Subject: Vertical gear shaper for repair works

We supply repair works and small gear shops. They need a vertical gear shaping machine for spur gears, external and internal, that one operator can run and the owner's own fitters can mend for decades. We expect to sell 40 a year.

The work runs to 800 mm pitch diameter, 900 mm outside diameter, module 7 and 130 mm face. With its fixture it weighs up to 800 kg, and it is set down by overhead crane. Many parts are drums whose teeth begin 300 mm above the mounting face. Customers who cut only flat gears would later like a lower version from the same parts. Teeth should reach ISO 1328 class 8.

Our customers own disc cutters of 120 mm pitch diameter with a 31.75 mm bore. They want 50 to 270 strokes a minute, pitch-line feeds from 0.75 to 1.1 mm a stroke, and 8 kN at the cutter over the full face at 50 strokes. The cutter must not rub on its return. No hand control may need more than 250 N, and a jammed job must not wreck the gearing.

Closed up, the machine must stand within 2.6 m by 2.0 m, under 2.7 m of headroom (lamp aside), and be lifted dry by a 7 tonne crane. Supply is 400 V three-phase, 20 A. It works two shifts with cutting oil. Guarding must satisfy the European machinery rules.

Works cost should stay near €140,000. We build in a medium-sized machine-tool works with turning, milling, grinding, gear cutting, sheet metal, welding and heat treatment. Regular suppliers cover castings, forgings, mouldings, extrusions, springs, and mechanical and electrical parts.

The designer's answer:

**What the largest gear asks of the frame**

With a 120 mm cutter, an 800 mm external gear needs a centre distance of (800 + 120) / 2 = 460 mm. An internal one needs (800 − 120) / 2 = 340 mm on the other side. Either the table or the cutter must cover that 800 mm.

A sliding table would lengthen the recess behind the work by 800 mm, and a machine about 2.2 m wide without its lamp would grow to nearly 3 m. So the table stays put and the cutter's saddle travels on a bridge. Its spindle reaches 528 mm left of the table axis and 407 mm right. The recess has a radius of 580 mm, which clears the 535 mm radius of the coolant pan.

The drums set the height. At the bottom of a full stroke the cutting edge stands 335 mm above the table. A 254 mm riser between bed and bridge provides most of this; without it only 81 mm would remain. The price is that flat gears need a tall fixture.

**A table that comes out to the crane**

A fixed table would lie partly under the bridge, where a crane can't lower a large blank. I hang the table in an apron that swings 28 degrees about a hinge at the right, which brings its axis 293 mm forward. A roller on a curved track carries the apron while it is open. When shut, a latch draws the apron's nose up a ledge sloped at 7 degrees and against a jaw. The track is ground 0.1 mm low, so the roller then hangs free and the seat locates the work.

The table's drive passes through the hinge axis, so swinging never takes the gears out of mesh.

**Clearing the cutter on every return**

Either the saddle or the work must back off. The saddle is lighter, but it is held by a screw and nut, whose clearance would have to close again before every cut. The apron already has a solid seat, so the apron moves.

A cam on the crankshaft presses a push rod down by 1.4 mm. A bell crank with arms of 93 and 50 mm turns this into 1.4 × 50 / 93 = 0.75 mm at the apron. The apron's carrier slides on two 50 mm bars in dry bushes.

The relief spring has 12 mm wire, a 50 mm mean diameter and 5 coils, which gives 338 N/mm. Compressed by 23 mm it pushes with 7.8 kN. At 270 strokes, about 1.75 t of apron and work needs 3.3 kN to accelerate, and I estimate 3.3 kN of friction.

**Stroking a spindle that also turns**

A crank on the saddle would still need a drive shaft along the whole travel, and the saddle would carry disc, pin and rod as well. Instead the crank stays in the column and rocks a 70 mm shaft that runs along the bridge. A pinion on the saddle slides along this shaft and strokes the spindle. The spindle's rack teeth are rings turned all round it, so they mesh at any angle of the cutter. The pinion is throated to wrap round them.

The crank's 100 mm throw swings a 200 mm arm by 30 degrees each way. Through 54:24 teeth and a pinion of 68 mm radius this gives a stroke of 160 mm. The pin slides in a T-slot to shorten it.

At mid stroke the spindle moves about 0.08 m per radian of the crank, so 8 kN needs 640 N m. At 60 strokes the power is 8,000 × 0.08 × 6.3 = 4.0 kW before losses. Losses would overload a 4 kW motor at that point of every cut, so I take 5.5 kW. Through 24:1 and 88% efficiency its 36.2 N m becomes 767 N m. Two motor speeds and 2 × 3 sliding gears give twelve rates from 40 to 304 strokes a minute.

**Keeping cutter and work in step**

Separate servo drives would remove many gears, but they would bring a control and encoders into shops that mend their own machines, and into a tight cost. One motor therefore drives all the cutting motions, and four change gears set the tooth count.

The feed box gives 0.65, 0.82, 1.01 and 1.27 mm a stroke on a 120 mm cutter. A dog clutch reverses the table for internal work.

The table's worm wheel has 140 teeth of module 5, so its pitch diameter is 700 mm. An error at its rim grows only 800 / 700 = 1.14 times at the largest gear; a 500 mm wheel would give 1.6. Eccentric bushes set the backlash of both master worms.

A cam draws the saddle 20 mm to depth, against 15.75 mm for a module 7 tooth, and holds it there for one turn of the work. A brass pin with two 4.7 mm necks sits in the table drive: 2 × 17.3 mm² × 12.5 mm × about 207 MPa = 90 N m, and it parts.

**Iron, steel and forty machines a year**

- **Frame:** grey iron GJL-300, cast in sand from reusable wooden patterns, which 40 sets a year repay; foam ones would be lost with every casting. The castings are stress-relieved and machined on a portal mill. Walls are 22 mm with ribs; walls half as thick again would add well over 1 t and break the crane limit.
- **Ways:** separate C45 strips, hardened and ground, bolted to the bridge.
- **Spur gears:** mostly 42CrMo4, hobbed and induction-hardened. Sliding clusters carry pressed-on rings, because neighbouring gears stand as little as 2 mm apart and a hob could not run out between them.
- **Master worms:** 31CrMoV9, nitrided without a quench, which keeps their lead.
- **Cutter spindle:** the same steel, turned with its ring teeth, nitrided and ground.
- **Mitre gears:** one 24-tooth gear serves in 17 places, so one set-up makes 680 a year.
- **Flat covers and plates:** mostly laser-cut.

Motors, pumps, belts, rolling bearings, the relief cam's follower, wear plates, hinges, lamp and switchgear are bought.

**Building it up from the floor**

The bed is levelled and receives the track and seat. The apron, built aside with spindle, wheel and worm, goes in with its carrier. Pan, table and relief gear follow, then the riser, bridge, feed box and column. The saddle is built aside and slid on from the left, and the long shafts are passed through it. Crank, rocker and rod come next, and then the speed box drops in as a unit with its lid. Motor, belts, doors, pipes and wiring finish the machine.

**Check against the brief**

- **Pitch diameter 800 mm, both kinds:** met; 460 and 340 mm needed, 508 mm at depth and 407 mm available.
- **Outside diameter 900 mm:** met; the pan is 1,046 mm inside.
- **Module 7:** met for depth. The cam makes one cut per cycle, so roughing and finishing take two cycles.
- **Face 130 mm:** met, with 160 mm of stroke.
- **Teeth 300 mm up:** met with about 45 mm of fixture under the drum, since the cutting edge comes down to 335 mm and must pass the lower end of the teeth.
- **Work of 800 kg:** to be tested. With 8 kN of cutting force the thrust ring bears about 0.7 MPa on average, but a cut at the rim of a large gear loads one side and tilts the spindle in its quill. Before the table's own weight, the load's centre lies 8 × 400 / (8 + 7.8) = 203 mm out, beyond the ring's 149 mm radius. Edge pressure and tilt have to be worked out, and a wider ring or a hold-down drawn if they are too great.
- **Crane loading:** met. With the saddle run left, blanks up to about 740 mm outside diameter come straight down. A 900 mm blank is lowered at least 77 mm further forward, and the crane then carries it back under the bridge, with its hook still in front. The bridge's ways stand 600 mm above the table and a drum on its fixture 45 + 300 + 130 = 475 mm, which leaves 125 mm to pass.
- **Lower version:** partly met. The main castings can serve, but the bed needs bosses and holes for the bridge's bolts, the upright shaft and push rod must be shorter, and the cabinet, wireway and oil jar need new places.
- **Class 8:** to be tested.
- **Cutter bore 31.75 mm:** met for deep-counterbore cutters, which house the nut. Under a plain disc it would stand below the cutting edge, so I must ask the buyer which kind the customers own.
- **Strokes and feeds:** met, 40 to 304 a minute and 0.65 to 1.27 mm.
- **8 kN at 50 strokes:** to be tested. The nearest rate above is 60, where the cut takes 640 of 767 N m before losses beyond the crank. Higher gears give less force at full stroke.
- **No rubbing:** to be tested. I estimate that spring in the linkage leaves 0.45 mm under the heaviest work. At 304 strokes the relief spring has almost no reserve, so a stronger one must be sized once the friction is measured.
- **Hand force 250 N:** to be tested at the latch, since the friction in this is a guess. A lever 234 mm long would need about 280 N with 800 kg on the table, so it is 352 mm long, for 280 × 234 / 352 = 186 N. The apron lever's force with that load is still to be worked out.
- **Jams:** missed in part. The table drive has its shear pin, still to be tested, but the cutter's train and the stroke drive have none. The first needs a shear pin too, whose place and load have to be worked out: the cross pins on the cutter's worm shaft also carry the worm's thrust, so none of them can simply be necked. The second needs a slipping coupling on the rocking shaft, since one before the crank can't limit the force near the dead centres; it must hold the spindle up and stop the machine when it slips, and its room and both loads have to be worked out.
- **Floor space:** met, 2.35 m over the lamp by about 1.72 m.
- **Headroom:** met, 2.40 m with the motor raised to the end of its belt adjustment.
- **Mass under 7 t:** estimated at 6.0 t dry, to be weighed. The bridge's two M24 eye bolts carry only about 1.8 t each, so slinging points for the whole machine have to be worked out.
- **Supply 20 A:** met in running; the motors take 14.1 A and the transformer at most 1.9 A. That fully loads the machine's own 16 A fuses, so their type and size must be checked against the starting current, and starting tested.
- **Two shifts with cutting oil:** to be tested. Pumped oil, seals and a draining pan serve it, but the metered oil is not recovered.
- **Guarding:** missed. The crank and feed doors have safety sensors, and so has the relief gear's door, which could otherwise be opened on its moving arms. The cutting zone is open and needs a guard before sale. That guard must stop the machine when it is opened, and must stay locked until the spindle stands if the run-on, still to be measured, gives a hand time to reach the cutter. The guard's shape has to be worked out round the saddle's travel and the apron's swing.
- **One operator, own fitters for decades:** not shown. Way strips, bushes and gears can be renewed singly, but their life has to be worked out, and setting and mending tried.
- **Works cost €140,000:** not costed; it has to be priced before release. The single main motor, reusable patterns and repeated gears serve it.

I haven't yet drawn the slinging points, nor what I ask for under jams and guarding, so the model that follows lacks them. All three hold up its release.

design.py (build123d, millimetres) builds the pieces and their assembly, and ends with product, the parts list, where each made piece names the folder of its shop programs. Its other words: bodies: what moves as one, the first standing still; joins: how the copies of a body hold; joints: a tree, each at 0 in the pose drawn; stops: copies that meet at the end of a range; loops: pins that close a linkage; couples: gears, screws, belts and cables; followers: pushed along until they touch; springs: their two ends; cables: drawn only; order: each copy with the way it comes from, and how far; show: about six seconds of the product at work; along: threaded on before the wire is fixed; yearly: how many are made in a year; spec: the ratings, loads, sizes and flows of such a product; drives: what moves each axis; tools: tool points with their payload; harnesses: wires and cables with their ends, holds and runs, cut to length; tolerances: datums, sizes and fits that matter, by piece. Part 1 of 13:

FILE: design.py
"""Vertical gear shaper, 36 inch class, with riser. Origin: the floor under the table's axis.

Castings and covers are drawn from that datum; round pieces along z from an origin of their own.
"""
import math
from collections import defaultdict
from contextlib import contextmanager
from dataclasses import dataclass, field, replace
from functools import cache, partial

from build123d import *


X, Y, Z = Vector(1, 0, 0), Vector(0, 1, 0), Vector(0, 0, 1)
CUT = Mode.SUBTRACT

# ---------------------------------------------------------------- Sizes
# Fits
WALL = 22  # frame castings
PRESS, BUSH_PRESS, LIGHT_PRESS = 0.05, 0.08, 0.02  # interference on the diameter: pins and hubs; turned bushes and caps; k6
RUN = 0.06  # running clearance on the diameter
CLOSE_RUN = 0.04  # of the cutter spindle
CLOSURE = 0.06  # a bronze bush is bored so much over size, and loses it when it is pressed in
SLIP = 0.03  # of ground seats that are taken apart by hand
END_PLAY = 0.2
LEAD_IN = 0.8  # chamfer of ends and bores that are fitted
KEY_CORNER = 0.5  # radius at the root of a keyway, and the key's chamfer
SHOULDER_R = 1.5  # at the foot of a turned hub
UNDERCUT = (0.6, 3)  # depth and width of the relief at a ground seat's shoulder
DRAFT = 1  # of sand castings, degrees

# Frame
LEFT, RIGHT, FRONT, REAR = -835, 945, -155, 870
BED_TOP = 872
RISER = 254
RISER_TOP = BED_TOP + RISER
RECESS = 580  # radius of the hollow behind the table
PLINTH = 67
LEG_X, LEG_FRONT, LEG_TOP = (-1000, -515), -95, 675
FOOT_R, FOOT_TOP = 515, 132
SIDE_HOLE_Y = 130  # a blind hole under each joint of the right side
RIGHT_PLAN = [(700, -85, 60), (795, FRONT, 60), (RIGHT, FRONT, 25), (RIGHT, REAR, 35), (LEFT, REAR, 35)]
BED_PLAN = [(LEFT, 105), (606, 105), *RIGHT_PLAN]
BASE_PLAN = [(LEG_X[0], LEG_FRONT, 30), (0, LEG_FRONT), (0, 10), (260, 10), (260, FRONT), (RIGHT, FRONT, 25), (RIGHT, REAR, 35), (LEG_X[0], REAR, 35)]
RISER_PLAN = [(LEFT, 190, 25), (564, 190), *RIGHT_PLAN]
COLUMN_LEFT, COLUMN_TOP, BROW = 670, 2095, -230  # BROW: the column's upper front
UPRIGHT_FRONT = 240
RAIL_PLAN = [(LEFT, UPRIGHT_FRONT), (0, UPRIGHT_FRONT), (0, 290), (COLUMN_LEFT, 290), (COLUMN_LEFT, REAR), (LEFT, REAR, 35)]
RISER_POCKET_Z, RAIL_POCKET_Z = (922, 1032), (1171, 1283)
POCKET_ANGLES = (45, 75, 105, 135)
BEAD_H, BEAD_OUT, BEAD_LEFT = 14, 5, 730  # round the right end, at the riser's joints
SPLASH_ARC, SPLASH_Z, SPLASH_T = (30, 150), (885, 1112), 2
SPLASH_HOLES = [(angle, z) for angle in (33, 58, 122, 147) for z in (SPLASH_Z[0] + 30, SPLASH_Z[1] - 30)]
RIB, RIB_X = 16, (-470, 470)  # across riser and rail
DOWEL_D, DOWEL_L = 20, 40
BED_DOWELS, RISER_DOWELS = [(-790, 340), (880, 760)], [(-790, 780), (500, 820), (780, 810), (740, 260)]  # two for the rail, two for the column
LEVELLING_AT, LEVELLING_BOSS, PAD_D, PAD_T = [(-900, 180), (640, 770), (850, -85)], 95, 70, 14  # three points

# Rail
WAY_FACE, WAY_BACK, WAY_X = 100, 160, (-885, 550)
WAY_SEAT = WAY_FACE + 18  # behind the hardened strips
LOWER_WAY, UPPER_WAY = (1462, 1548), (1836, 1884)
RAIL_FACE, RAIL_UNDER, DECK = 215, 1490, UPPER_WAY[1]
BOX_FRONT, BOX_TOP, LID_TOP = 405, 2000, 2020  # the speed box's housing
BRACKET_X = (-880, -790)
OIL_LEVEL = 1570  # in the rail, where the bull gear dips
LEVEL_GLASS_AT, SUMP_PLUG_AT, BREATHER_AT = (-372, OIL_LEVEL), (-440, RAIL_UNDER + WALL + 13), (330, 520)
EYE_BOLT_HOLES = [(-700, 640, DECK - 1), (560, 640, BOX_TOP)]  # M24

# Saddle
SPINDLE_X, SPINDLE_D = -288, 101.6
SADDLE_X, SADDLE_FRONT, SADDLE_Z = (-608, -58), -120, (1402, 1932)
NOSE_RIGHT, WING_RIGHT, WING_FACE, WING_UNDER = -218, -42, 55, 1438
HEAD_BACK, HEAD_TOP = 262, 2128
GIB_BACK, GIB_Z = 172, (1853, DECK)
HOOD_X, HOOD_TOP = (-528, -150), 2388
SPINDLE_NOSE, SPINDLE_TOP = 1312, 2150  # at mid stroke
CUTTER_BORE = 31.75  # disc cutters of 1.25 in
GUIDE_W, GUIDE_H, GUIDE_BORE, GUIDE_ROOT, SLEEVE_D = 50, 90, 60, 45, 160
SADDLE_TRAVEL = (-240, 695)  # to the left it has room to back off from the largest work
DIAL_X = -463
SADDLE_TICKS, CYCLE_TICKS = (50, (42, 52), 8), (36, (52, 64), 0)  # count, radii, face; 0.1 of saddle travel a tick
INFEED = 20

# Stroke drive
RING_MODULE, STROKE_PINION_TEETH = 4, 34
STROKE_PINION_R = RING_MODULE * STROKE_PINION_TEETH / 2
ROCK_AT = (SPINDLE_D / 2 - RING_MODULE + STROKE_PINION_R, 1762)
SCREW_AT, SCREW_D, SCREW_PITCH = (125, 1640), 48, 5
CRANK_AT, THROW, DISC_D, DISC_X = (690, 1697), 100, 370, (770, 818)
ROCKER_TEETH, ROCKER_REACH, ROCKER_BEARING, ROCKER_ARM, ROCKER_TAIL = 54, 195, 29, 200, 105
ROCKER_X, ROD_X, PIVOT_SEATS = (825, 860), (862, 892), (38, 42)
ROCKER_HUB_X, ROCKER_HUB_D, GREASE_X = (792, RIGHT - WALL - END_PLAY), 64, 880
ANCHOR_AT = (-48, 2022)  # of the balance spring
MOTOR_AT, MOTOR_SHOULDER, MOTOR_H = (640, 2240), -416, 132  # IEC 132S
PULLEY_D, PULLEY_X, GROOVES = (125, 280), -434, (10, 25, 40)  # SPA
PULLEY_RECESS = (32, PULLEY_D[1] / 2 - 22), 34, 4  # radii, depth and corner
BELT_WAY, TAKE_UP, JACK_STUD_L = (-518, PULLEY_X + 8), 30, 160  # the belts pass down beside the pulley; the motor rises so far to tension them
BOX_PLATES = (-398, 170)  # inner faces
CRANK_BEARINGS = (-335, 75)  # right faces of the pedestals in the rail

# Feed and index
FEED_AT = (330, 2040)  # the splined shaft over the rail
FEED_PLATE_X, FEED_RIB, FEED_RIM = (-812, -790), -576, -872
UPSHAFT_X, DOWNSHAFT_X = -711, 769
INDEX_PLATE_X, INDEX_GEAR_X = (848, 870), (884, 906)
MITRE_BACK = 73.8  # from the apex to the end of the hub
BUSH_L, BUSH_FLANGE = 22, 5
ECCENTRIC_D, ECCENTRIC_L, ECCENTRICITY, LOCK_SCREW = 35, 16, 0.4, (8, 25)  # the bush that sets a master worm's mesh, and its set screw
CYCLE_AT, DEPTH_CAM_R, ROLLER_R = (808, 1400), 58, 18
DEPTH_CAM_RECESS = (208, 213)  # degrees of the cam at which the saddle is backed off
RELIEF_CAM_R, RELIEF_LIFT, RELIEF_AT, PUSH_ROD_X, RELIEF_LEVER = 62, 1.4, (850, 540), 757, 50
RELIEF_DWELL, RELIEF_RAMP = 156, 72  # degrees of the crank: seated, and on the way off or back
FOLLOWER_D, FOLLOWER_W, FOLLOWER_STUD = 40, 21.6, 18  # NUKR 40
FOLLOWER_AT = (CRANK_AT[0], CRANK_AT[1] - RELIEF_CAM_R - FOLLOWER_D / 2)
PUSH_ROD_TOP, HEAD_PIN_AT = 1560, (CRANK_AT[0], 1576)  # the pin keeps the roller square to its cam
RELIEF = RELIEF_LIFT * RELIEF_LEVER / (RELIEF_AT[0] - PUSH_ROD_X)  # 0.75, of which the linkage's spring takes 0.3 under the heaviest work

# Work side
PIVOT, SWING = (655, 125), 28
TRACK_R, TRACK_ARC, TRACK_TOP, ROLLER_BEARING, APRON_ROLLER_D = 480, (202, 244), 142, 211, 70
WHEEL_Z, DRUM_R, DRUM_Z = 410, 394, (356, 448)
APRON_FRONT, APRON_RIGHT, APRON_TOP, SEAT_X = -200, 550, 760, -285
NOSE_Y, NOSE_Z, SEAT_END = (0, 80), (565, 648), -248  # the apron's nose, and how far the seat's ledge and jaw reach along it
WEAR_PLATE = (75, 28, 10)
LEDGE_TILT = 7  # it falls to the front: unlatched, the nose slides off, and the roller takes the weight
TRACK_CLEAR = 0.1  # ground off the track: the roller hangs free once the latch has drawn the nose up its ledge
KNUCKLE_Z, KNUCKLE_D = (300, 720), 160
HINGE_JOURNAL, HINGE_SEAT, HINGE_SEAT_L = 70, 60, 50  # of the upper hinge sleeve
SHEAR_Z, SHEAR_D, SHEAR_NECK, SHEAR_HUB = 827.5, 6, 4.7, (45, 834.5)  # the pin, and the diameter and top of the hub that it crosses
BAR_Y, BAR_Z = 270, (300, 680)  # the carrier's guide bars
BAR_D, BAR_SEATS, BAR_X, CARRIER_X = 50, (48, 52), (525, 560, 790, 812), (600, 735)  # journal, seats, and where these begin and end
ABUTMENT_AT, ABUTMENT_FACE = (BAR_Y, RELIEF_AT[1] + RELIEF_LEVER), 741  # of the bolt that the relief lever pushes
BAR_BUSH_D, BAR_BUSH_L = 55, 40
QUILL_D, WORK_SPINDLE_D, TABLE_BORE, QUILL_SEAT = 290, 220, 156, 780
TABLE_D, TABLE_Z = 350, (832, 862)
PAN_R, PAN_Z, PAN_WALL = 535, (823, 888), 12
PAN_FALL, PAN_LIP, PAN_LIP_TOP = 10, (156, 165), 849  # the floor falls outward; the lip stands in a groove of the table
PAN_DRAIN_AT, PAN_DRAIN_D, PAN_SUMP = (0, 476), 60, (180, 70, 806)  # passes the pump's 60 litres a minute with the level 11 under the lip
SPINDLE_FLANGE_D, TABLE_SEAL_D, TABLE_SEAL_Z = 300, 340, (812, 828)
QUILL_PORT, THRUST_OIL_R = (-40, 747), 128
PAN_CAPS = [(-305, -20), (305, -20)]
DRAIN_AT, DRUM_PLUG_AT = (0, -368), (0, -350)
OIL_WELL_D, OIL_WELL_WALL, OIL_WELL_H = 150, 3, 52
OIL_WELL_SEAT = OIL_WELL_D + 0.2
LATCH_AT = (-165, 640)
LEVER_Z, LEVER_LENGTH, LEVER_LEAN = 163, 590, 11

# Controls and services
PANEL_X, PANEL_Z, PANEL_FACE = (654, 1056), (1515, 1708), -244
BUTTONS = [(711 + 60 * column, z) for z in (1661, 1601) for column in range(6)]
JUNCTION_Z, JUNCTION_GLANDS, PANEL_GLAND, STRIP_AT = (1560, 1736), (RIGHT + 30, 82), (1000, 1630), (118, 1648)
STRIP_PITCH = 7
EARTH_SCREW_AT = (-265, 1660)
CABINET_X, CABINET_Y, CABINET_Z, SHEET = (-320, 640), (REAR + 10, 1095), (888, 1722), 2
OILER_AT, OILER_D, OILER_Z = (1040, 672), 160, (830, 1142)
PUMP_AT, PUMP_INLET_Z = (-150, 1060), 85
LUBE_MOTOR_AT = (500, 1856)
CABINET_WAY, COLUMN_WAY = (-265, 1300), (780, 1380)  # for cables and oil, through the rail's rear and right walls
BED_WAY, RISER_WAY, JUNCTION_WAY = (830, 790), (870, 620), (140, 1592)  # from the wireway up to the junction box
APRON_WAY, APRON_PORT, HINGE_PORT = (-65, 520), (585, 400), (610, 482)  # for the apron's oil
OIL_PIPE_D, OIL_BORE, WAY_PORTS = 10, 6, [(-590, 1525), (-590, 1843)]
SPRAY_AT, SPRAY_X, DRIP_AT, DRIP_X = (640, 1962), (BOX_PLATES[0] - 15, BOX_PLATES[1] + 35), (460, 1560), (FEED_PLATE_X[1] - 15, -670)
OIL_WAY = 5  # drilled
SPOUT_AT, SPOUT_D = (SPINDLE_X - 30, 135), 6
RAM_OIL_Z, RAM_DROPS = 1914, [(SPINDLE_X - 60, 90), (SPINDLE_X, 70), (SPINDLE_X + 60, 90)]  # in the saddle: to rock bush, pinion and rock bush
RAM_WAY, DECK_PORT = (350, 1845), (-60, 388)  # the ram's oil passes the feed rib, and then the deck
JET_SEAT, JET_D, JET_HEX = COLUMN_LEFT + WALL, 10, 17  # oil jets on the column's left wall
JETS = {  # place, length, and the way it squirts, which is away from its inlet; the first two stand behind the sight glasses
    "relief cam": ((720, 1968), 70, -Z), "feed mitres": ((395, 1990), 70, -Y), "sector": ((105, 1850), 155, -Z),
    "cam wheel": ((47, 1500), 70, -Z), "reverser": ((150, 1332), 70, -Z), "index mitres": ((264, 1414), 70, Y)}
SENSOR_D, SENSOR_L, SENSOR_GAP, TARGET_T = 12, 62, 2, 2
STROKE_SENSOR_AT, FEED_SENSOR_AT, CRANK_SENSOR_AT, CYCLE_SENSOR_AT = (CRANK_AT[0] + 36, CRANK_AT[1]), (565, 1690), (712, 1868), (CYCLE_AT[0], CYCLE_AT[1] + 46)
HOSE_AT = (100, 755)  # the coolant's way up through the frame

# Springs: outside, wire, working coils, free length
SPRINGS = {"Balance spring": (54, 7, 28, 285), "Push rod spring": (40, 4, 11, 130), "Relief spring": (62, 12, 5, 123), "Return spring": (50, 8, 14, 216)}

# Materials and finishes
IRON, DUCTILE, ALLOY, STEEL, MILD = "cast iron GJL-300", "ductile iron GJS-600", "alloy steel 42CrMo4", "steel C45", "mild steel S235"
CASE, BRONZE, LIGHT, PLATE = "case-hardening steel 16MnCr5", "bronze CuSn12", "aluminium A356", "aluminium 5052-H32"
BILLET, CAST_STEEL, NITRIDING = "aluminium 6061-T6", "cast steel", "nitriding steel 31CrMoV9"
CREAM, BRIGHT, DARK = "#cdc0a5 paint", "steel", "blackened steel"


# ---------------------------------------------------------------- Places
def polar(radius, angle, centre=(0, 0)):
    return centre[0] + radius * math.cos(math.radians(angle)), centre[1] + radius * math.sin(math.radians(angle))


def bearing_of(start, end):
    return math.degrees(math.atan2(end[1] - start[1], end[0] - start[0]))


def meeting(a, from_a, b, from_b, side):
    """The point at these distances from a and b; side 1 is to the left of the line from a to b."""
    apart = math.dist(a, b)
    return polar(from_a, bearing_of(a, b) + side * math.degrees(math.acos((from_a**2 + apart**2 - from_b**2) / (2 * from_a * apart))), a)


def point(axis, centre, along):
    """centre is (y, z) across X, (x, z) across Y and (x, y) across Z."""
    u, v = centre
    return Vector(along, u, v) if abs(axis.X) else Vector(u, along, v) if abs(axis.Y) else Vector(u, v, along)


def facing(at, way, turn=0):
    """Places a round piece with its z along way; its x points up, or to the right if way is upright."""
    way = Vector(way).normalized()
    side = X if abs(way.Z) > 0.99 else Z - way * way.Z
    return Plane(at, side, way).location * Rot(0, 0, turn)


def grid(us, vs):
    return [(u, v) for u in us for v in vs]


def circle_of(count, radius, centre=(0, 0), start=0):
    return [polar(radius, start + 360 * k / count, centre) for k in range(count)]


# ---------------------------------------------------------------- Features
def outline(corners, inset=0):
    """A sketch through corners (u, v) or (u, v, radius)."""
    with BuildSketch() as sketch:
        with BuildLine():
            Polyline(*[c[:2] for c in corners], close=True)
        make_face()
        for u, v, *radius in corners:
            if any(radius):
                fillet(sketch.vertices().sort_by_distance((u, v, 0))[0], radius[0])
        if inset:
            offset(amount=-inset, kind=Kind.INTERSECTION)
    return sketch.sketch


def link(a, radius_a, b, radius_b):
    """A sketch of two circles and the tangents between them."""
    way, spread = bearing_of(a, b), math.degrees(math.acos((radius_a - radius_b) / math.dist(a, b)))
    with BuildSketch() as sketch:
        with BuildLine():
            ThreePointArc(polar(radius_a, way + spread, a), polar(radius_a, way + 180, a), polar(radius_a, way - spread, a))
            ThreePointArc(polar(radius_b, way - spread, b), polar(radius_b, way, b), polar(radius_b, way + spread, b))
            for side in (spread, -spread):
                Line(polar(radius_a, way + side, a), polar(radius_b, way + side, b))
        make_face()
    return sketch.sketch


def oblong(u, v, r=0):
    """The corners of a rectangle over two spans."""
    return [(u[0], v[0], r), (u[1], v[0], r), (u[1], v[1], r), (u[0], v[1], r)]


def disc_at(centre, d):
    with BuildSketch() as sketch, Locations(centre):
        Circle(d / 2)
    return sketch.sketch


def blended(radius, *sections):
    """Sketches joined into one, with the inside corners rounded for the cutter."""
    with BuildSketch() as sketch:
        for section in sections:
            add(outline(section) if isinstance(section, list) else section)
        face = sketch.face()
        inside = [v for v in face.vertices() if sum(face.is_inside((*at, 0)) for at in circle_of(36, 0.2, (v.X, v.Y), 3)) > 18]
        if inside:
            fillet(inside, radius)
    return sketch.sketch


def prism(axis, section, span, mode=Mode.ADD):
    """Extrudes a sketch, or a list of corners, along X, Y or Z."""
    plane = Plane.YZ if axis == X else Plane.XZ if axis == Y else Plane.XY
    sketch = outline(section) if isinstance(section, list) else section
    extrude(sketch.moved(Pos(axis * span[0]) * plane.location), span[1] - span[0], dir=axis, mode=mode)


def block(x, y, z, r=0, along=Z, e=0, mode=Mode.ADD):
    """A box over three spans; r rounds the edges that run along a direction, e those of the end that it points to."""
    with BuildPart(mode=Mode.PRIVATE) as box:
        with Locations((sum(x) / 2, sum(y) / 2, sum(z) / 2)):
            Box(x[1] - x[0], y[1] - y[0], z[1] - z[0])
        if r:
            fillet(box.edges().filter_by(Axis((0, 0, 0), along)), r)
        if e:
            fillet(box.faces().sort_by(Axis((0, 0, 0), along))[-1].edges(), e)
    add(box.part, mode=mode)


def drafted(axis, section, span, e=0, mode=Mode.ADD):
    """A prism that narrows from the first station to the second, as a pattern must; e rounds its far end."""
    plane, way = Plane.YZ if axis == X else Plane.XZ if axis == Y else Plane.XY, axis * math.copysign(1, span[1] - span[0])
    with BuildPart(mode=Mode.PRIVATE) as body:
        prism(axis, section, sorted(span))
        draft([f for f in body.faces() if abs(f.normal_at().dot(axis)) < 0.5], Plane(axis * span[0], plane.x_dir, way), DRAFT)
        if e:
            fillet(body.faces().sort_by(Axis((0, 0, 0), way))[-1].edges(), e)
    add(body.part, mode=mode)


def rod(axis, centres, d, span, mode=Mode.ADD):
    """A cylinder along X, Y or Z at one centre, or at each of a list."""
    with Locations(*[facing(point(axis, c, sum(span) / 2), axis) for c in (centres if isinstance(centres, list) else [centres])]):
        Cylinder(d / 2, abs(span[1] - span[0]), mode=mode)


def bore(axis, centres, d, span):
    rod(axis, centres, d, span, CUT)


def turned(profile, at=Location(), mode=Mode.ADD):
    """Revolves corners (r, z) or (r, z, radius) about the z of a place."""
    revolve(outline(profile).moved(at * Plane.XZ.location).faces(), Axis.Z.located(at), mode=mode)


def stepped(start, *steps, hole=0):
    """A turned piece from z = start: each step is a diameter and the z at which it ends."""
    profile, z = [(hole / 2, start)], start
    for d, end in steps:
        profile += [(d / 2, z), (d / 2, end)]
        z = end
    turned([*profile, (hole / 2, z)])


def round_edges(part, *rims):
    """Edges about z, each given by its diameter and height."""
    return [e for e in part.edges().filter_by(GeomType.CIRCLE) for d, z in rims if abs(2 * e.radius - d) < 0.01 and (e.arc_center - Z * z).length < 0.01]


def lead_in(part, *rims):
    chamfer(round_edges(part, *rims), LEAD_IN)


def undercut(d, shoulder, side=1):
    """The rounded relief in which the grinding wheel runs out; the seat lies on that side of its shoulder."""
    (depth, width), r = UNDERCUT, d / 2
    turned([(r + 1, shoulder), (r - depth, shoulder, depth), (r - depth, shoulder + side * 2 * depth), (r, shoulder + side * width)], mode=CUT)


def oil_groove(d, height, depth=1.5):
    """Round a journal or a bore of that diameter."""
    turned(oblong((d / 2 - depth, d / 2 + depth), (height - 4, height + 4)), mode=CUT)


def inside_edges(builder):
    """The edges at which two faces meet in a hollow corner."""
    faces_at, hollow = defaultdict(list), []
    for face in builder.faces():
        for edge in face.edges().filter_by(lambda e: e.length > 0.01):
            faces_at[edge].append(face)
    for edge, faces in faces_at.items():
        across = faces[0].normal_at(edge @ 0.5) - faces[-1].normal_at(edge @ 0.5)
        if across.length > 0.2 and builder.solid().is_inside(edge @ 0.5 + across.normalized() * 0.1):
            hollow.append(edge)
    return ShapeList(hollow)


def hexagon(across, span, mode=Mode.ADD):
    prism(Z, circle_of(6, across / math.sqrt(3)), span, mode)


def square(across, span):
    block((-across / 2, across / 2), (-across / 2, across / 2), span)


def cross_hole(d, height, turn=0):
    with Locations(facing((0, 0, height), (*polar(1, turn), 0))):
        Cylinder(d / 2, 120, mode=CUT)


def ticks(count, radii, face):
    """Engraved marks on a face at that height."""
    with Locations((0, 0, face)), PolarLocations(sum(radii) / 2, count):
        Box(radii[1] - radii[0], 0.6, 0.6, mode=CUT)


def pipe(corners, d, radius, wall=0):
    """A bent rod or tube through corners."""
    with BuildPart(mode=Mode.PRIVATE) as bent:
        with BuildLine() as path:
            FilletPolyline(*corners, radius=radius)
        with BuildSketch(Plane(corners[0], z_dir=Vector(corners[1]) - Vector(corners[0]))):
            Circle(d / 2)
            if wall:
                Circle(d / 2 - wall, mode=CUT)
        sweep(path=path.wire())
    add(bent.part)


KEYS = {20: (6, 6, 3.5), 30: (8, 7, 4), 35: (10, 8, 5), 38: (10, 8, 5), 40: (12, 8, 5), 45: (14, 9, 5.5), 46: (14, 9, 5.5), 60: (18, 11, 7), 70: (20, 12, 7.5),
        150: (12, 8, 5), 200: (18, 11, 7)}  # DIN 6885 by shaft: width, height, depth in the shaft; hollow shafts take a light key
THIN_KEY = (6, 4, 2)  # DIN 6885-3


def keyway_section(d, size=None):
    width, height, depth = size or KEYS[d]
    return oblong((0, d / 2 - depth + height + 0.3), (-width / 2 - 0.02, width / 2 + 0.02), KEY_CORNER)


def keyway(d, span, size=None):
    """In a hub, on its +x side."""
    prism(Z, keyway_section(d, size), span, CUT)


def keyseat(d, span, size=None):
    """In a shaft, on its +x side."""
    width, _, depth = size or KEYS[d]
    prism(X, link((0, span[0] + width / 2), width / 2, (0, span[1] - width / 2), width / 2), (d / 2 - depth, d), CUT)


# ---------------------------------------------------------------- Screws
PITCH = {4: 0.7, 5: 0.8, 6: 1, 8: 1.25, 10: 1.5, 12: 1.75, 16: 2, 20: 2.5, 24: 3}
CLEARANCE = {4: 4.5, 5: 5.5, 6: 6.6, 8: 9, 10: 11, 12: 13.5, 16: 17.5, 20: 22}
CAP_HEAD = {4: (7, 3), 5: (8.5, 4), 6: (10, 5), 8: (13, 6), 10: (16, 8), 12: (18, 10), 16: (24, 14)}  # head, socket
BUTTON_HEAD = {4: (7.6, 2.2, 2.5), 5: (9.5, 2.75, 3), 6: (10.5, 3.3, 4), 8: (14, 4.4, 5)}  # head, height, socket
HEXAGON = {8: (13, 5.3, 6.8), 10: (16, 6.4, 8.4), 12: (18, 7.5, 10.8), 16: (24, 10, 14.8), 20: (30, 12.5, 18), 24: (36, 15, 21.5)}  # flats, head, nut


@dataclass
class Screws:
    """A set of like screws: the heads bear at `seat` and look along `way`; `grip` is the thickness that they clamp."""
    d: int
    length: int
    way: Vector
    seat: float
    centres: list
    grip: float
    head: str = "Cap screw"
    sunk: float = 0

    @property
    def axis(self):
        return Vector(*map(abs, self.way))

    def span(self, start, end):
        return self.seat - start * sum(self.way), self.seat - end * sum(self.way)


def holes(*rows):
    """Each row is a set of screws, a diameter, and the depths under their seat between which it is cut."""
    add([Solid.make_cylinder(d / 2, end - start, Plane(facing(point(s.axis, c, min(s.span(start, end))), s.axis)))
         for s, d, start, end in rows for c in s.centres], mode=CUT)


def drill(*sets):
    holes(*((s, CLEARANCE[s.d], 0, s.grip) for s in sets), *((s, CAP_HEAD[s.d][0] + 2, -s.sunk, 0) for s in sets if s.sunk))


def tap(*sets):
    holes(*((s, s.d, s.grip, s.length + 3 * PITCH[s.d]) for s in sets))


def cap_screw(d, length):
    head, socket = CAP_HEAD[d]
    with BuildPart() as screw:
        stepped(-length, (d, 0), (head, d))
        hexagon(socket, (0.45 * d, d), CUT)
    return screw.part


def button_screw(d, length):
    head, height, socket = BUTTON_HEAD[d]
    with BuildPart() as screw:
        turned([(0, -length), (d / 2, -length), (d / 2, 0), (head / 2, 0), (0.46 * head, 0.4 * height), (0.22 * head, height), (0, height)])
        hexagon(socket * 0.9, (0.4 * height, height), CUT)
    return screw.part


def grub_screw(d, length):
    with BuildPart() as screw:
        stepped(-length, (d, 0))
        hexagon(d / 2, (-d / 2, 0), CUT)
    return screw.part


def hexagon_bolt(d, length):
    with BuildPart() as bolt:
        stepped(-length, (d, 0))
        hexagon(HEXAGON[d][0], (0, HEXAGON[d][1]))
    return bolt.part


def hexagon_nut(d):
    with BuildPart() as nut:
        hexagon(HEXAGON[d][0], (0, HEXAGON[d][2]))
        Hole(d / 2)
    return nut.part


def sleeve(d, length, hole=0):
    """A plain pin, ring or tube from z = 0."""
    with BuildPart() as plain:
        stepped(0, (d, length), hole=hole)
    return plain.part


def pressed(d, length, hole):
    """A bush for a bore of d, with a lead-in at each end; hole is its bore once it is in."""
    d += BUSH_PRESS
    with BuildPart() as plain:
        stepped(0, (d, length), hole=hole + CLOSURE)
        lead_in(plain, (d, 0), (d, length))
    return plain.part


def coil(name, length):
    outside, wire, _, _ = SPRINGS[name]
    return sleeve(outside, length, outside - 2 * wire)


def parallel_key(width, height, length):
    """Of oversize key steel: tight in the shaft, free in the hub."""
    half = (width + LIGHT_PRESS) / 2
    with BuildPart() as key:
        prism(X, link((0, half), half, (0, length - half), half), (0, height))
        chamfer(key.edges().group_by(Axis.X)[-1], KEY_CORNER)
    return key.part


# ---------------------------------------------------------------- Hinges
KNUCKLE_R, LEAF_W, LEAF_T, LEAF_HOLE = 6, 28, 2.5, 19


@dataclass
class Hinge:
    """A continuous hinge from `at`. The fixed leaf runs along `leaf` on a face that looks along `out`; the door's leaf stands `angle` from it."""
    at: tuple
    leaf: Vector
    out: Vector
    length: int
    angle: int

    @property
    def axis(self):
        return self.leaf.cross(self.out)

    def place(self, door):
        return Plane(self.at, self.leaf, self.axis).location * Rot(0, 0, self.angle * door)

    def screws(self, door):
        way = -self.out.rotate(Axis((0, 0, 0), self.axis), self.angle) if door else self.out
        way = Vector(*map(round, way))
        seats = [(self.place(door) * Pos(LEAF_HOLE, (KNUCKLE_R - LEAF_T) * (1 if door else -1), z)).position for z in leaf_holes(self.length)]
        across = [tuple(c for c, w in zip(seat, way) if not w) for seat in seats]
        return Screws(5, 8, way, seats[0].dot(way) * sum(way), across, LEAF_T, "Button screw")


def leaf_holes(length):
    return (25, length - 25) if length < 300 else (30, length / 2, length - 30)


def hinge_leaf(length, door):
    """The door's leaf carries the pin."""
    count = 2 * round(length / 80) + 1
    pitch, side = length / count, 1 if door else -1
    with BuildPart() as leaf:
        block((0, LEAF_W), sorted((side * KNUCKLE_R, side * (KNUCKLE_R - LEAF_T))), (0, length))
        stepped(0, (2 * KNUCKLE_R - 0.4, length))
        with Locations(*[(0, 0, pitch * (k + 0.5)) for k in range(not door, count, 2)]):
            Box(2 * KNUCKLE_R + 1, 2 * KNUCKLE_R + 1, pitch + 0.2, mode=CUT)
        rod(Z, (0, 0), 5 if door else 5.1, (0, length), Mode.ADD if door else CUT)
        bore(Y, [(LEAF_HOLE, z) for z in leaf_holes(length)], CLEARANCE[5], (-10, 10))
    return leaf.part


# ---------------------------------------------------------------- Gears
PRESSURE_ANGLE = math.radians(20)
BACKLASH, MASTER_BACKLASH = 0.08, 0.005  # of the module, off each gear: the master worms have 0.03 at the cutter and 0.05 at the table
MASTERS = ("Cutter worm", "Cutter wheel", "Table worm", "Table wheel")
HUBS = {25: (45, 20, 8), 35: (55, 25, 10), 40: (55, 25, 10), 60: (95, 28, 16)}  # by bore: hub diameter, its length, its cross pin
WEB_DEPTH, WEB_R, LOBE_R = 5, 3, 11  # of the recess in a change gear


def backlash(name):
    return MASTER_BACKLASH if name in MASTERS else BACKLASH


def flank(module, teeth, thinned=BACKLASH):
    """Radius and half angle of a tooth, from the start of its involute to its tip."""
    pitch = module * teeth / 2
    base = pitch * math.cos(PRESSURE_ANGLE)
    first, last = (math.sqrt(max((r / base) ** 2 - 1, 0)) for r in (pitch - 1.25 * module, pitch + module))
    half = (math.pi / 2 - thinned) / teeth + math.tan(PRESSURE_ANGLE) - PRESSURE_ANGLE
    rolls = [first + (last - first) * k / 4 for k in range(5)]
    return [(base * math.hypot(1, t), math.degrees(half - t + math.atan(t))) for t in rolls]


def gear_outline(module, teeth, thinned=BACKLASH):
    """Involute teeth, one of them on +x. The roots of the coarse pinions are rounded."""
    side, root, step = flank(module, teeth, thinned), module * (teeth / 2 - 1.25), 360 / teeth
    (foot, foot_angle), (tip, tip_angle) = side[0], side[-1]
    rounding = 0.48 * module if teeth < 7.5 * module else 0
    root_angle = foot_angle + math.degrees(rounding / (root + rounding))
    with BuildLine(mode=Mode.PRIVATE) as tooth:
        for hand in (-1, 1):
            Spline(*[polar(r, hand * a) for r, a in side])
            if foot > root + 0.01:
                Line(polar(root + rounding, hand * foot_angle), polar(foot, hand * foot_angle))
            if rounding:
                TangentArc(polar(root + rounding, hand * foot_angle), polar(root, hand * root_angle), tangent=polar(-1, hand * foot_angle))
        ThreePointArc(polar(tip, -tip_angle), (tip, 0), polar(tip, tip_angle))
        ThreePointArc(polar(root, root_angle), polar(root, step / 2), polar(root, step - root_angle))
    return Sketch([Face(Wire([edge.rotate(Axis.Z, step * k) for k in range(teeth) for edge in tooth.edges()]))])


@dataclass
class Gear:
    """kind: pinned (hub and cross pin), change (keyed, recessed), sliding (keyed, with a sleeve for its fork and its ring) or ring."""
    module: float
    teeth: int
    face: float
    bore: float = 25
    kind: str = "pinned"
    sleeve: float = 0
    lobe: float = 0  # the bearing of the pad in the recess that takes the gear's number

    @property
    def radius(self):
        return self.module * self.teeth / 2

    @property
    def recess(self):
        """The radii between hub and rim of a large change gear."""
        return (24, self.radius - 10) if self.kind == "change" and self.radius > 50 else None


def pinned_hub(hole, start):
    d, length, pin = HUBS[hole]
    stepped(start, (d, start + length))
    bore(Z, (0, 0), hole, (-200, 200))
    bore(X, (0, start + length / 2), pin, (-d / 2, d / 2))


def spur_gear(g):
    top = g.face + (HUBS[g.bore][1] if g.kind == "pinned" else g.sleeve)
    core = 2 * g.recess[1] + 1 if g.recess else min(g.bore + 40, 2 * g.radius - 2.5 * g.module - 0.4)  # the turned middle, round which the teeth are laid
    with BuildPart() as gear:
        stepped(0, (core, g.face), hole=g.bore)
        if g.kind == "pinned":
            pinned_hub(g.bore, g.face)
            fillet(round_edges(gear, (HUBS[g.bore][0], g.face)), SHOULDER_R)
        if g.kind == "sliding":
            stepped(g.face, (g.bore + 20 + PRESS, top), hole=g.bore)
            lead_in(gear, (g.bore + 20 + PRESS, top))
            undercut(g.bore + 20 + PRESS, g.face)
        if g.lobe:
            hub, rim = g.recess
            with BuildSketch(Plane.XY.offset(g.face)) as web:
                Circle(rim)
                with Locations(polar(rim + 2, g.lobe)):
                    Circle(LOBE_R, mode=CUT)
                fillet(web.vertices().sort_by_distance((*polar(rim, g.lobe), 0))[:2], 6)
                Circle(hub, mode=CUT)
            extrude(amount=-WEB_DEPTH, mode=CUT)
        elif g.recess:
            turned([*((r, g.face - WEB_DEPTH, WEB_R) for r in g.recess), *((r, g.face) for r in reversed(g.recess))], mode=CUT)
        lead_in(gear, (g.bore, 0), (g.bore, top))
        if g.kind in ("sliding", "change"):
            keyway(g.bore, (0, top))
        prism(Z, gear_outline(g.module, g.teeth).face().make_holes([Wire.make_circle(core / 2)]), (0, g.face))
    return gear.part


@cache
def mitre_teeth():
    """The toothed cone of a mitre gear: apex at the origin, back toward +z, a tooth on +x."""
    m, r, slant = MITRE.module, MITRE.radius, math.sqrt(0.5)
    cone = r / slant
    inner = 1 - MITRE.face / cone
    tip, heel = (r + m * slant, r - m * slant), (2 * r - MITRE_HEEL, MITRE_HEEL)
    side = flank(m, MITRE.teeth / slant)
    side = [(cone - 1.25 * m, side[0][1]), *side, (cone + 1.5 * m, side[-1][1])]
    sections = []
    for z in (0.5 * r, 1.2 * r):
        near, far = ([Vector(*polar(z * p / (2 * cone - p), start + hand * a / slant), z) for p, a in side] for start, hand in ((0, 1), (360 / MITRE.teeth, -1)))
        lines = [(near[0], near[1]), (near[-2], near[-1]), (near[-1], far[-1]), (far[-1], far[-2]), (far[1], far[0]), (far[0], near[0])]
        sections.append(Wire([Edge.make_spline(near[1:-1]), Edge.make_spline(far[1:-1]), *(Edge.make_line(*ends) for ends in lines)]))
    with BuildPart(mode=Mode.PRIVATE) as teeth:
        turned([(0, MITRE_NOSE), (2 * r * inner - MITRE_NOSE, MITRE_NOSE), (tip[0] * inner, tip[1] * inner), tip, heel, (0, heel[1])])
        with PolarLocations(0, MITRE.teeth):
            add(Solid.make_loft(sections, ruled=True), mode=CUT)
    return teeth.part


def worm(name):
    """One right-hand start, centred on the origin, where its thread lies on +x; the hub is at +z."""
    module, d, length = WORMS[name]
    lead, tip, root = math.pi * module, d / 2 + module, d / 2 - 1.25 * module
    half = lambda r: lead / 4 + backlash(name) * module / 2 + (r - d / 2) * math.tan(PRESSURE_ANGLE)
    turns = math.ceil(length / 2 / lead) + 1
    with BuildPart() as screw:
        stepped(-length / 2, (2 * tip, length / 2))
        gap = outline([(root, -half(root)), (tip + 0.5, -half(tip + 0.5)), (tip + 0.5, half(tip + 0.5)), (root, half(root))]).moved(Plane.XZ.location)
        groove = sweep(gap.faces(), Edge.make_helix(lead, lead, d / 2), is_frenet=True, mode=Mode.PRIVATE)
        for k in range(-turns, turns):
            add(groove.moved(Pos(0, 0, lead * k) * Rot(0, 0, 180)), mode=CUT)
        pinned_hub(25, length / 2)
        fillet(round_edges(screw, (HUBS[25][0], length / 2)), SHOULDER_R)
    return screw.part


def wheel_teeth(name, worm_d):
    """Right-hand teeth at the worm's lead angle, centred on z = 0."""
    g = GEARS[name]
    twist = math.degrees(g.face * g.module / worm_d / g.radius)
    start = gear_outline(g.module, g.teeth, backlash(name)).face().moved(Pos(0, 0, -g.face / 2) * Rot(0, 0, -twist / 2))
    add(Solid.extrude_linear_with_rotation(start, (0, 0, -g.face / 2), (0, 0, g.face), twist))


def flanged_bush(d, outside, length):
    """The flange stands on z = 0."""
    with BuildPart() as bush:
        stepped(-length, (outside + BUSH_PRESS, 0), (outside + 10, BUSH_FLANGE), hole=d + CLOSURE)
        chamfer(bush.faces().sort_by(Axis.Z)[0].outer_wire().edges(), 0.8)
    return bush.part


# ---------------------------------------------------------------- Shafts
@dataclass
class Shaft:
    """A body that turns about X, Y or Z. Stations are machine coordinates along that axis."""
    body: str
    axis: Vector
    centre: tuple
    span: tuple = (0, 0)
    on: str = "frame"
    turn: float = 0
    seats: list = field(default_factory=list)

    def at(self, station, way=1):
        return facing(point(self.axis, self.centre, station), self.axis, self.turn) * Rot(90 - 90 * way, 0, 0)

    def carry(self, piece, station, way=1, body=None):
        self.seats.append(Seat(self, piece, station, way, body or self.body))
        return self.seats[-1]

    def local(self, *stations):
        return [s - self.span[0] for s in stations]


@dataclass
class Seat:
    """A piece on a shaft; copy is its name once it is put there."""
    shaft: Shaft
    piece: str
    station: float
    way: int
    body: str
    turn: float = 0
    copy: str = ""

    @property
    def place(self):
        return self.shaft.at(self.station, self.way) * Rot(0, 0, self.way * self.turn)

    @property
    def teeth(self):
        return GEARS[self.piece].teeth if self.piece in GEARS else 1


@dataclass
class Cluster:
    """Gears that a fork slides along their shaft. gears: each piece with its offset; detents: the moves at which one is in mesh."""
    name: str
    shaft: Shaft
    station: float
    gears: dict
    rod: tuple
    detents: tuple

    def __post_init__(self):
        self.seats = [self.shaft.carry(piece, self.station + offset, body=self.name + " cluster") for piece, offset in self.gears.items()]
        self.fork_x = self.station + GEARS[self.seats[0].piece].face


MESHES = []


def lag(driver, follower):
    """The turn that brings a gap of the follower to the driver's tooth, and the sense in which it then runs."""
    a, b = Plane(driver.place), Plane(follower.place)
    apart = b.origin - a.origin
    from_a, from_b = (b.z_dir, a.z_dir) if apart.length < 1 else (apart, -apart)
    phase = lambda plane, way, teeth: math.atan2(way.dot(plane.y_dir), way.dot(plane.x_dir)) * teeth / math.tau
    runs = -a.z_dir if driver.teeth == 1 else a.z_dir.cross(from_a)
    sense = math.copysign(1, runs.dot(b.z_dir.cross(from_b)))
    late = phase(b, from_b, follower.teeth) - sense * (phase(a, from_a, driver.teeth) + 0.5)
    return follower.way * ((late + 0.5) % 1 - 0.5) * 360 / follower.teeth, sense * driver.way * follower.way


def mesh(driver, follower):
    turn, sense = lag(driver, follower)
    follower.shaft.turn += turn
    MESHES.append((driver, follower, sense * driver.teeth / follower.teeth))


def line_up(cluster, fixed):
    """Pins the fixed gears so that the cluster slides into each of them."""
    for sliding, gear in zip(cluster.seats, fixed):
        gear.turn = round(lag(sliding, gear)[0], 1)


def shaft_body(s, *steps):
    """Steps are a diameter and the station at which it ends; the cross holes are those of what the shaft carries."""
    steps = [(d, end - s.span[0]) for d, end in steps or [(25 - RUN, s.span[1])]]
    with BuildPart() as bar:
        stepped(0, *steps)
        lead_in(bar, (steps[0][0], 0), steps[-1])
    add(bar.part)
    for on in s.seats:
        if on.piece in PINNED:
            height, hole = PINNED[on.piece]
            cross_hole(HUBS[hole][2], on.station + on.way * height - s.span[0], on.turn)


def plain_shaft(s):
    with BuildPart() as shaft:
        shaft_body(s)
    return shaft.part


# ---------------------------------------------------------------- The gear train but for the pick-off gears
MITRE, MITRE_NOSE = Gear(4, 24, 20), 38
MITRE_HEEL = MITRE.radius + MITRE.module * math.sqrt(2)
CUTTER_TEETH = 30  # module 4; its root is wider than the spindle, which so passes the work's teeth. The index gears are set for work of 150 teeth
LAY_D = 40  # stouter than its neighbours, as its gears are pinned half way between the bearings
SPEEDS, RANGES, SPEED_SUM = (33, 36), (25, 50, 38), 72  # with the motor's two speeds, 40 to 304 strokes a minute in twelve steps
FEEDS, FEED_SUM, GATES, GATE_SUM = (25, 33), 80, (42, 48), 108  # 0.55 to 1.07 a stroke on a 4 in cutter
WORMS = {"Cutter worm": (3, 70, 60), "Table worm": (5, 70, 100), "Cam worm": (2.5, 55, 50)}  # module, pitch diameter, length
GEARS = {
    "Bull gear": Gear(4, 72, 50, 60), "Bull pinion": Gear(4, 18, 50, 35),
    **{f"Lay gear {SPEED_SUM - z}": Gear(3, SPEED_SUM - z, 24, LAY_D) for z in SPEEDS + RANGES},
    **{f"Speed slider {z}": Gear(3, z, 24, 35, "sliding", sleeve) for z, sleeve in ((SPEEDS[0], 36), (RANGES[0], 62))},
    **{f"Speed ring {z}": Gear(3, z, 24, 55, "ring") for z in SPEEDS[1:] + RANGES[1:]},
    "Take-off pinion": Gear(3, 24, 25), "Take-off wheel": Gear(3, 120, 25), "Idler pinion": Gear(3, 48, 25), "Feed wheel": Gear(3, 60, 25),
    **{f"Pick-off gear {z}": Gear(1.5, z, 20, 20, "change", lobe=50) for z in (96, 72)},
    **{f"Feed slider {z}": Gear(2.5, z, 16, 30, "sliding", 24) for z in (FEEDS[0], GATES[0])},
    **{f"Feed ring {z}": Gear(2.5, z, 16, 50, "ring") for z in (FEEDS[1], GATES[1])},
    **{f"Feed gear {total - z}": Gear(2.5, total - z, 16) for pair, total in ((FEEDS, FEED_SUM), (GATES, GATE_SUM)) for z in pair},
    **{f"Index gear {z}": Gear(2, z, 20, 20, "change") for z in (48, 72, 36, 60)},
    "Cam pinion": Gear(2, 28, 18, kind="ring"), "Cam gear": Gear(2, 82, 16), "Hinge gear": Gear(4, 30, 25), "Shear gear": Gear(4, 30, 25, kind="ring"),
    "Rock pinion": Gear(5, 24, 40, 60), "Rocker": Gear(5, ROCKER_TEETH, 35, kind="sector"),
    "Cutter wheel": Gear(3, 70, 36, kind="wheel"), "Table wheel": Gear(5, 140, 44, kind="wheel"), "Cam wheel": Gear(2.5, 70, 24, kind="wheel"),
}
PINNED = {name: (g.face + HUBS[g.bore][1] / 2, g.bore) for name, g in GEARS.items() if g.kind == "pinned"}  # where the pin lies, and the bore
PINNED |= {name: (length / 2 + 10, 25) for name, (_, _, length) in WORMS.items()}
PINNED |= {"Mitre gear": (MITRE_BACK - 10, 25), "Collar": (10, 25), "Crank collar": (14, 60), "Cam wheel": (22, 25), "Cycle dial": (18, 25), "Saddle dial": (18, 25),
           "Apron lever": (40, 25), "Latch lever": (35, 25), "Latch hook": (30, 25),
           "Clutch sleeve": (12, 25), "Reversing knob": (10, 25)}
GEARS |= dict.fromkeys(("Mitre gear", "Sliding mitre", "Reversing mitre", "Saddle nut"), MITRE)


def centres(a, b):
    return sum(WORMS[name][1] / 2 if name in WORMS else GEARS[name].radius for name in (a, b))


# Stroke: crank, rod and rocker. The chord of the rocker's pin points at the crank, so cut and return take equal times.
ROCKER_AT = polar(ROCKER_REACH, ROCKER_BEARING, ROCK_AT)
ROCKER_SWING = math.degrees(math.asin(THROW / ROCKER_ARM))
CHORD_OFFSET = math.sqrt(ROCKER_ARM**2 - THROW**2)
ROD_LENGTH = round(math.sqrt(math.dist(ROCKER_AT, CRANK_AT) ** 2 - CHORD_OFFSET**2))
CHORD_MIDDLE = meeting(ROCKER_AT, CHORD_OFFSET, CRANK_AT, ROD_LENGTH, -1)
WRIST_AT = polar(ROCKER_ARM, bearing_of(ROCKER_AT, CHORD_MIDDLE), ROCKER_AT)
CRANK_PIN_AT = meeting(CRANK_AT, THROW, WRIST_AT, ROD_LENGTH, -1)
TAIL_AT = polar(ROCKER_TAIL, 85, ROCKER_AT)
STROKE = 2 * math.radians(ROCKER_SWING) * ROCKER_TEETH / GEARS["Rock pinion"].teeth * STROKE_PINION_R
CRANK = Shaft("crank", X, CRANK_AT, (-548, DISC_X[1] - 20), turn=bearing_of(CRANK_AT, CRANK_PIN_AT) - 90)
ROCK = Shaft("rock shaft", X, ROCK_AT, (-850, 933))
ROCKER = Shaft("rocker", X, ROCKER_AT)
STROKE_PINION = Shaft("stroke pinion", X, ROCK_AT, on="saddle")
ROCK_PINION, SECTOR = ROCK.carry("Rock pinion", 821.8), ROCKER.carry("Rocker", ROCKER_X[0])
mesh(ROCK_PINION, SECTOR)
MESHES[-1] = (SECTOR, ROCK_PINION, 1 / MESHES[-1][2])

# Speed box: 2 x 3 sliding gears, drawn at 33:39 and 22:50, 60 strokes a minute
INPUT = Shaft("input shaft", X, (700, 1880), (PULLEY_X - 49, BOX_PLATES[1] + 16))
LAY = Shaft("lay shaft", X, (INPUT.centre[0] - 1.5 * SPEED_SUM, INPUT.centre[1]), (BOX_PLATES[0] - 16, BOX_PLATES[1] + 16))
OUTPUT = Shaft("pinion shaft", X, meeting(LAY.centre, 1.5 * SPEED_SUM, CRANK_AT, centres("Bull gear", "Bull pinion"), -1), LAY.span)
SHIFT, SHIFT_SWING = 52, 30  # a cluster's travel from one gear to the next, and its lever's
SPEED = Cluster("speed", INPUT, -385, {"Speed slider 33": 0, "Speed ring 36": 36}, polar(95, 90, INPUT.centre), (0, SHIFT))
RANGE = Cluster("range", OUTPUT, -130, {"Speed slider 25": 0, "Speed ring 50": 36, "Speed ring 38": 62}, polar(95, 120, OUTPUT.centre), (-SHIFT, 0, SHIFT))
CRANK_COLLAR = CRANK.carry("Crank collar", CRANK_BEARINGS[0] - 50 - END_PLAY, -1)
BULL_GEAR, BULL_PINION = CRANK.carry("Bull gear", 80.2), OUTPUT.carry("Bull pinion", 80.2)


def fixed_gears(shaft, name, total, cluster):
    """The gears that a cluster meets at its detents; the last one's hub points back at the others."""
    return [shaft.carry(f"{name} {total - s.teeth}", s.station + move + GEARS[s.piece].face * last, 1 - 2 * last)
            for s, move in zip(cluster.seats, cluster.detents) for last in [s is cluster.seats[-1]]]


SPEED_GEARS, RANGE_GEARS = (fixed_gears(LAY, "Lay gear", SPEED_SUM, cluster) for cluster in (SPEED, RANGE))
mesh(BULL_GEAR, BULL_PINION)
mesh(RANGE.seats[1], RANGE_GEARS[1])
mesh(SPEED_GEARS[0], SPEED.seats[0])
line_up(SPEED, SPEED_GEARS)
line_up(RANGE, RANGE_GEARS)

# Feed box in the left upright
FEED_IN, FEED_OUT = FEED_RIB - BUSH_FLANGE - END_PLAY, FEED_PLATE_X[1] + BUSH_FLANGE + END_PLAY  # the room between the bushes
PICK_OFF_X = FEED_PLATE_X[0] - 14
FEED_1 = Shaft("feed input", X, (388, 1547), (PICK_OFF_X - 42, FEED_RIB + BUSH_L))
FEED_2 = Shaft("feed sliders", X, polar(centres("Pick-off gear 96", "Pick-off gear 72"), -49, FEED_1.centre), FEED_1.span)
FEED_3 = Shaft("feed lay shaft", X, polar(1.25 * FEED_SUM, -94, FEED_2.centre), (FEED_PLATE_X[0] + 1, FEED_RIB + BUSH_L))
REVERSE_Z = FEED_3.centre[1] + math.sqrt((1.25 * GATE_SUM) ** 2 - (FEED_3.centre[0] - FEED_AT[0]) ** 2)
FEED_4 = Shaft("feed output", X, (FEED_AT[0], REVERSE_Z), FEED_3.span)
IDLER = Shaft("feed idler", X, meeting(FEED_1.centre, centres("Idler pinion", "Feed wheel"), CRANK_AT, centres("Take-off pinion", "Take-off wheel"), 1), (-627, -481))
UPSHAFT = Shaft("upshaft", Z, (UPSHAFT_X, FEED_AT[0]), (round(REVERSE_Z) + MITRE_NOSE, FEED_AT[1] - MITRE_NOSE))
FEED = Shaft("feed shaft", X, FEED_AT, (UPSHAFT_X + MITRE_NOSE, DOWNSHAFT_X - MITRE_NOSE))
TAKE_OFF_X = FEED_RIB + 2 * BUSH_L + BUSH_FLANGE + END_PLAY
TAKE_OFF = CRANK.carry("Take-off pinion", TAKE_OFF_X + 25, -1), IDLER.carry("Take-off wheel", TAKE_OFF_X)
FEED_DRIVE = IDLER.carry("Idler pinion", FEED_IN, -1), FEED_1.carry("Feed wheel", FEED_IN, -1)
FEED_COLLAR = FEED_1.carry("Collar", FEED_OUT)
PICK_OFFS = FEED_1.carry("Pick-off gear 96", PICK_OFF_X, -1), FEED_2.carry("Pick-off gear 72", PICK_OFF_X, -1)

FEED_SHIFT, GATE_DIP, GATE_SWING = 36, 28, 72  # the gated lever points down as drawn
FINE = Cluster("feed", FEED_2, FEED_OUT, {"Feed slider 25": 0, "Feed ring 33": 24}, polar(70, 33, FEED_2.centre), (0, FEED_SHIFT))
GATE = Cluster("gate", FEED_4, FEED_IN - 76, {"Feed slider 42": 0, "Feed ring 48": 24}, (284, 1278), (0, FEED_SHIFT))
FINE_GEARS, GATE_GEARS = fixed_gears(FEED_3, "Feed gear", FEED_SUM, FINE), fixed_gears(FEED_3, "Feed gear", GATE_SUM, GATE)
GATE_X = -749
UPSHAFT_FOOT = FEED_4.carry("Mitre gear", UPSHAFT_X, -1), UPSHAFT.carry("Mitre gear", REVERSE_Z)
UPSHAFT_HEAD = UPSHAFT.carry("Mitre gear", FEED_AT[1], -1), FEED.carry("Mitre gear", UPSHAFT_X)
for pair in (TAKE_OFF, FEED_DRIVE, PICK_OFFS, (FINE.seats[0], FINE_GEARS[0]), (GATE_GEARS[0], GATE.seats[0]), UPSHAFT_FOOT, UPSHAFT_HEAD):
    mesh(*pair)
line_up(FINE, FINE_GEARS)
line_up(GATE, GATE_GEARS)
FORK_EAR, FORK_HUB = 21, 40


def fork_ear(cluster):
    """Where the push-pull cable takes a fork."""
    return polar(FORK_EAR, bearing_of(cluster.rod, cluster.shaft.centre) + 90, cluster.rod)


# Cutter rotation in the head
WORM_X = SPINDLE_X + centres("Cutter worm", "Cutter wheel")
SLIDING = Shaft("sliding mitre", X, FEED_AT, on="saddle", turn=FEED.turn)
CUTTER_WORM = Shaft("cutter worm", Y, (WORM_X, FEED_AT[1]), (SADDLE_FRONT - 20, FEED_AT[0] - MITRE_NOSE), on="saddle", turn=90)
CUTTER = Shaft("cutter turn", Z, (SPINDLE_X, 0), on="saddle")
HEAD_MITRES = SLIDING.carry("Sliding mitre", WORM_X), CUTTER_WORM.carry("Mitre gear", FEED_AT[0], -1)
CUTTER_DRIVE = CUTTER_WORM.carry("Cutter worm", 0), CUTTER.carry("Cutter wheel", FEED_AT[1])
HEAD_WALL, WORM_WASHER_T, WORM_FLOAT = (229, FEED_AT[0] - MITRE_BACK - BUSH_FLANGE), 4, 0.02  # the wall takes the worm's thrust
HEAD_BOSS = -66  # the face that takes the eccentric's flange
WORM_COLLAR = CUTTER_WORM.carry("Collar", HEAD_WALL[0] - WORM_WASHER_T - WORM_FLOAT, -1)

# Index gears in the column, and on through the apron's hinge to the table
DOWNSHAFT = Shaft("downshaft", Z, (DOWNSHAFT_X, FEED_AT[0]), (1370 + MITRE_NOSE, FEED_AT[1] - MITRE_NOSE))
INDEX_1 = Shaft("index input", X, (FEED_AT[0], 1370), (COLUMN_LEFT + 6, INDEX_GEAR_X[1] + 42))
INDEX_3 = Shaft("index output", X, (165, 1262), INDEX_1.span)
INDEX_2 = Shaft("index stud", X, meeting(INDEX_3.centre, centres("Index gear 36", "Index gear 60"), INDEX_1.centre, centres("Index gear 48", "Index gear 72"), -1))
HINGE_GEAR_Z = 795.2
RISER_SHAFT = Shaft("riser shaft", Z, (DOWNSHAFT_X, INDEX_3.centre[0]), (795, INDEX_3.centre[1] - MITRE_NOSE))
HINGE_SHAFT = Shaft("hinge shaft", Z, PIVOT, (WHEEL_Z + MITRE_NOSE, SHEAR_HUB[1] + 5), on="apron")
TABLE_WORM_X = centres("Table worm", "Table wheel")
APRON_SHAFT = Shaft("apron shaft", X, (PIVOT[1], WHEEL_Z), (TABLE_WORM_X + MITRE_NOSE, PIVOT[0] - MITRE_NOSE), on="apron")
THRUST_T, ADJUSTER_D, ADJUSTER_L = 11, 40, 48  # ball thrust bearings, and the screwed bush that preloads them
WORM_THRUSTS = (-WORMS["Table worm"][2] / 2 - HUBS[25][1], PIVOT[1] + MITRE_BACK)  # the ends of the hubs on the worm's shaft
THRUST_RACES = {"front thrust": 1, "rear thrust": -1}
WORM_WALLS = (WORM_THRUSTS[0] - THRUST_T - BUSH_FLANGE, round(WORM_THRUSTS[1]) + THRUST_T + BUSH_FLANGE)
WORM_CASE = (WORM_WALLS[0] - BUSH_L, WORM_WALLS[1] + BUSH_L)
TABLE_WORM = Shaft("table worm", Y, (TABLE_WORM_X, WHEEL_Z), (WORM_WALLS[0] - 16, WORM_CASE[1] + 5), on="apron")
TABLE = Shaft("table", Z, (0, 0), on="apron")
DOWNSHAFT_HEAD = FEED.carry("Mitre gear", DOWNSHAFT_X, -1), DOWNSHAFT.carry("Mitre gear", FEED_AT[1], -1)
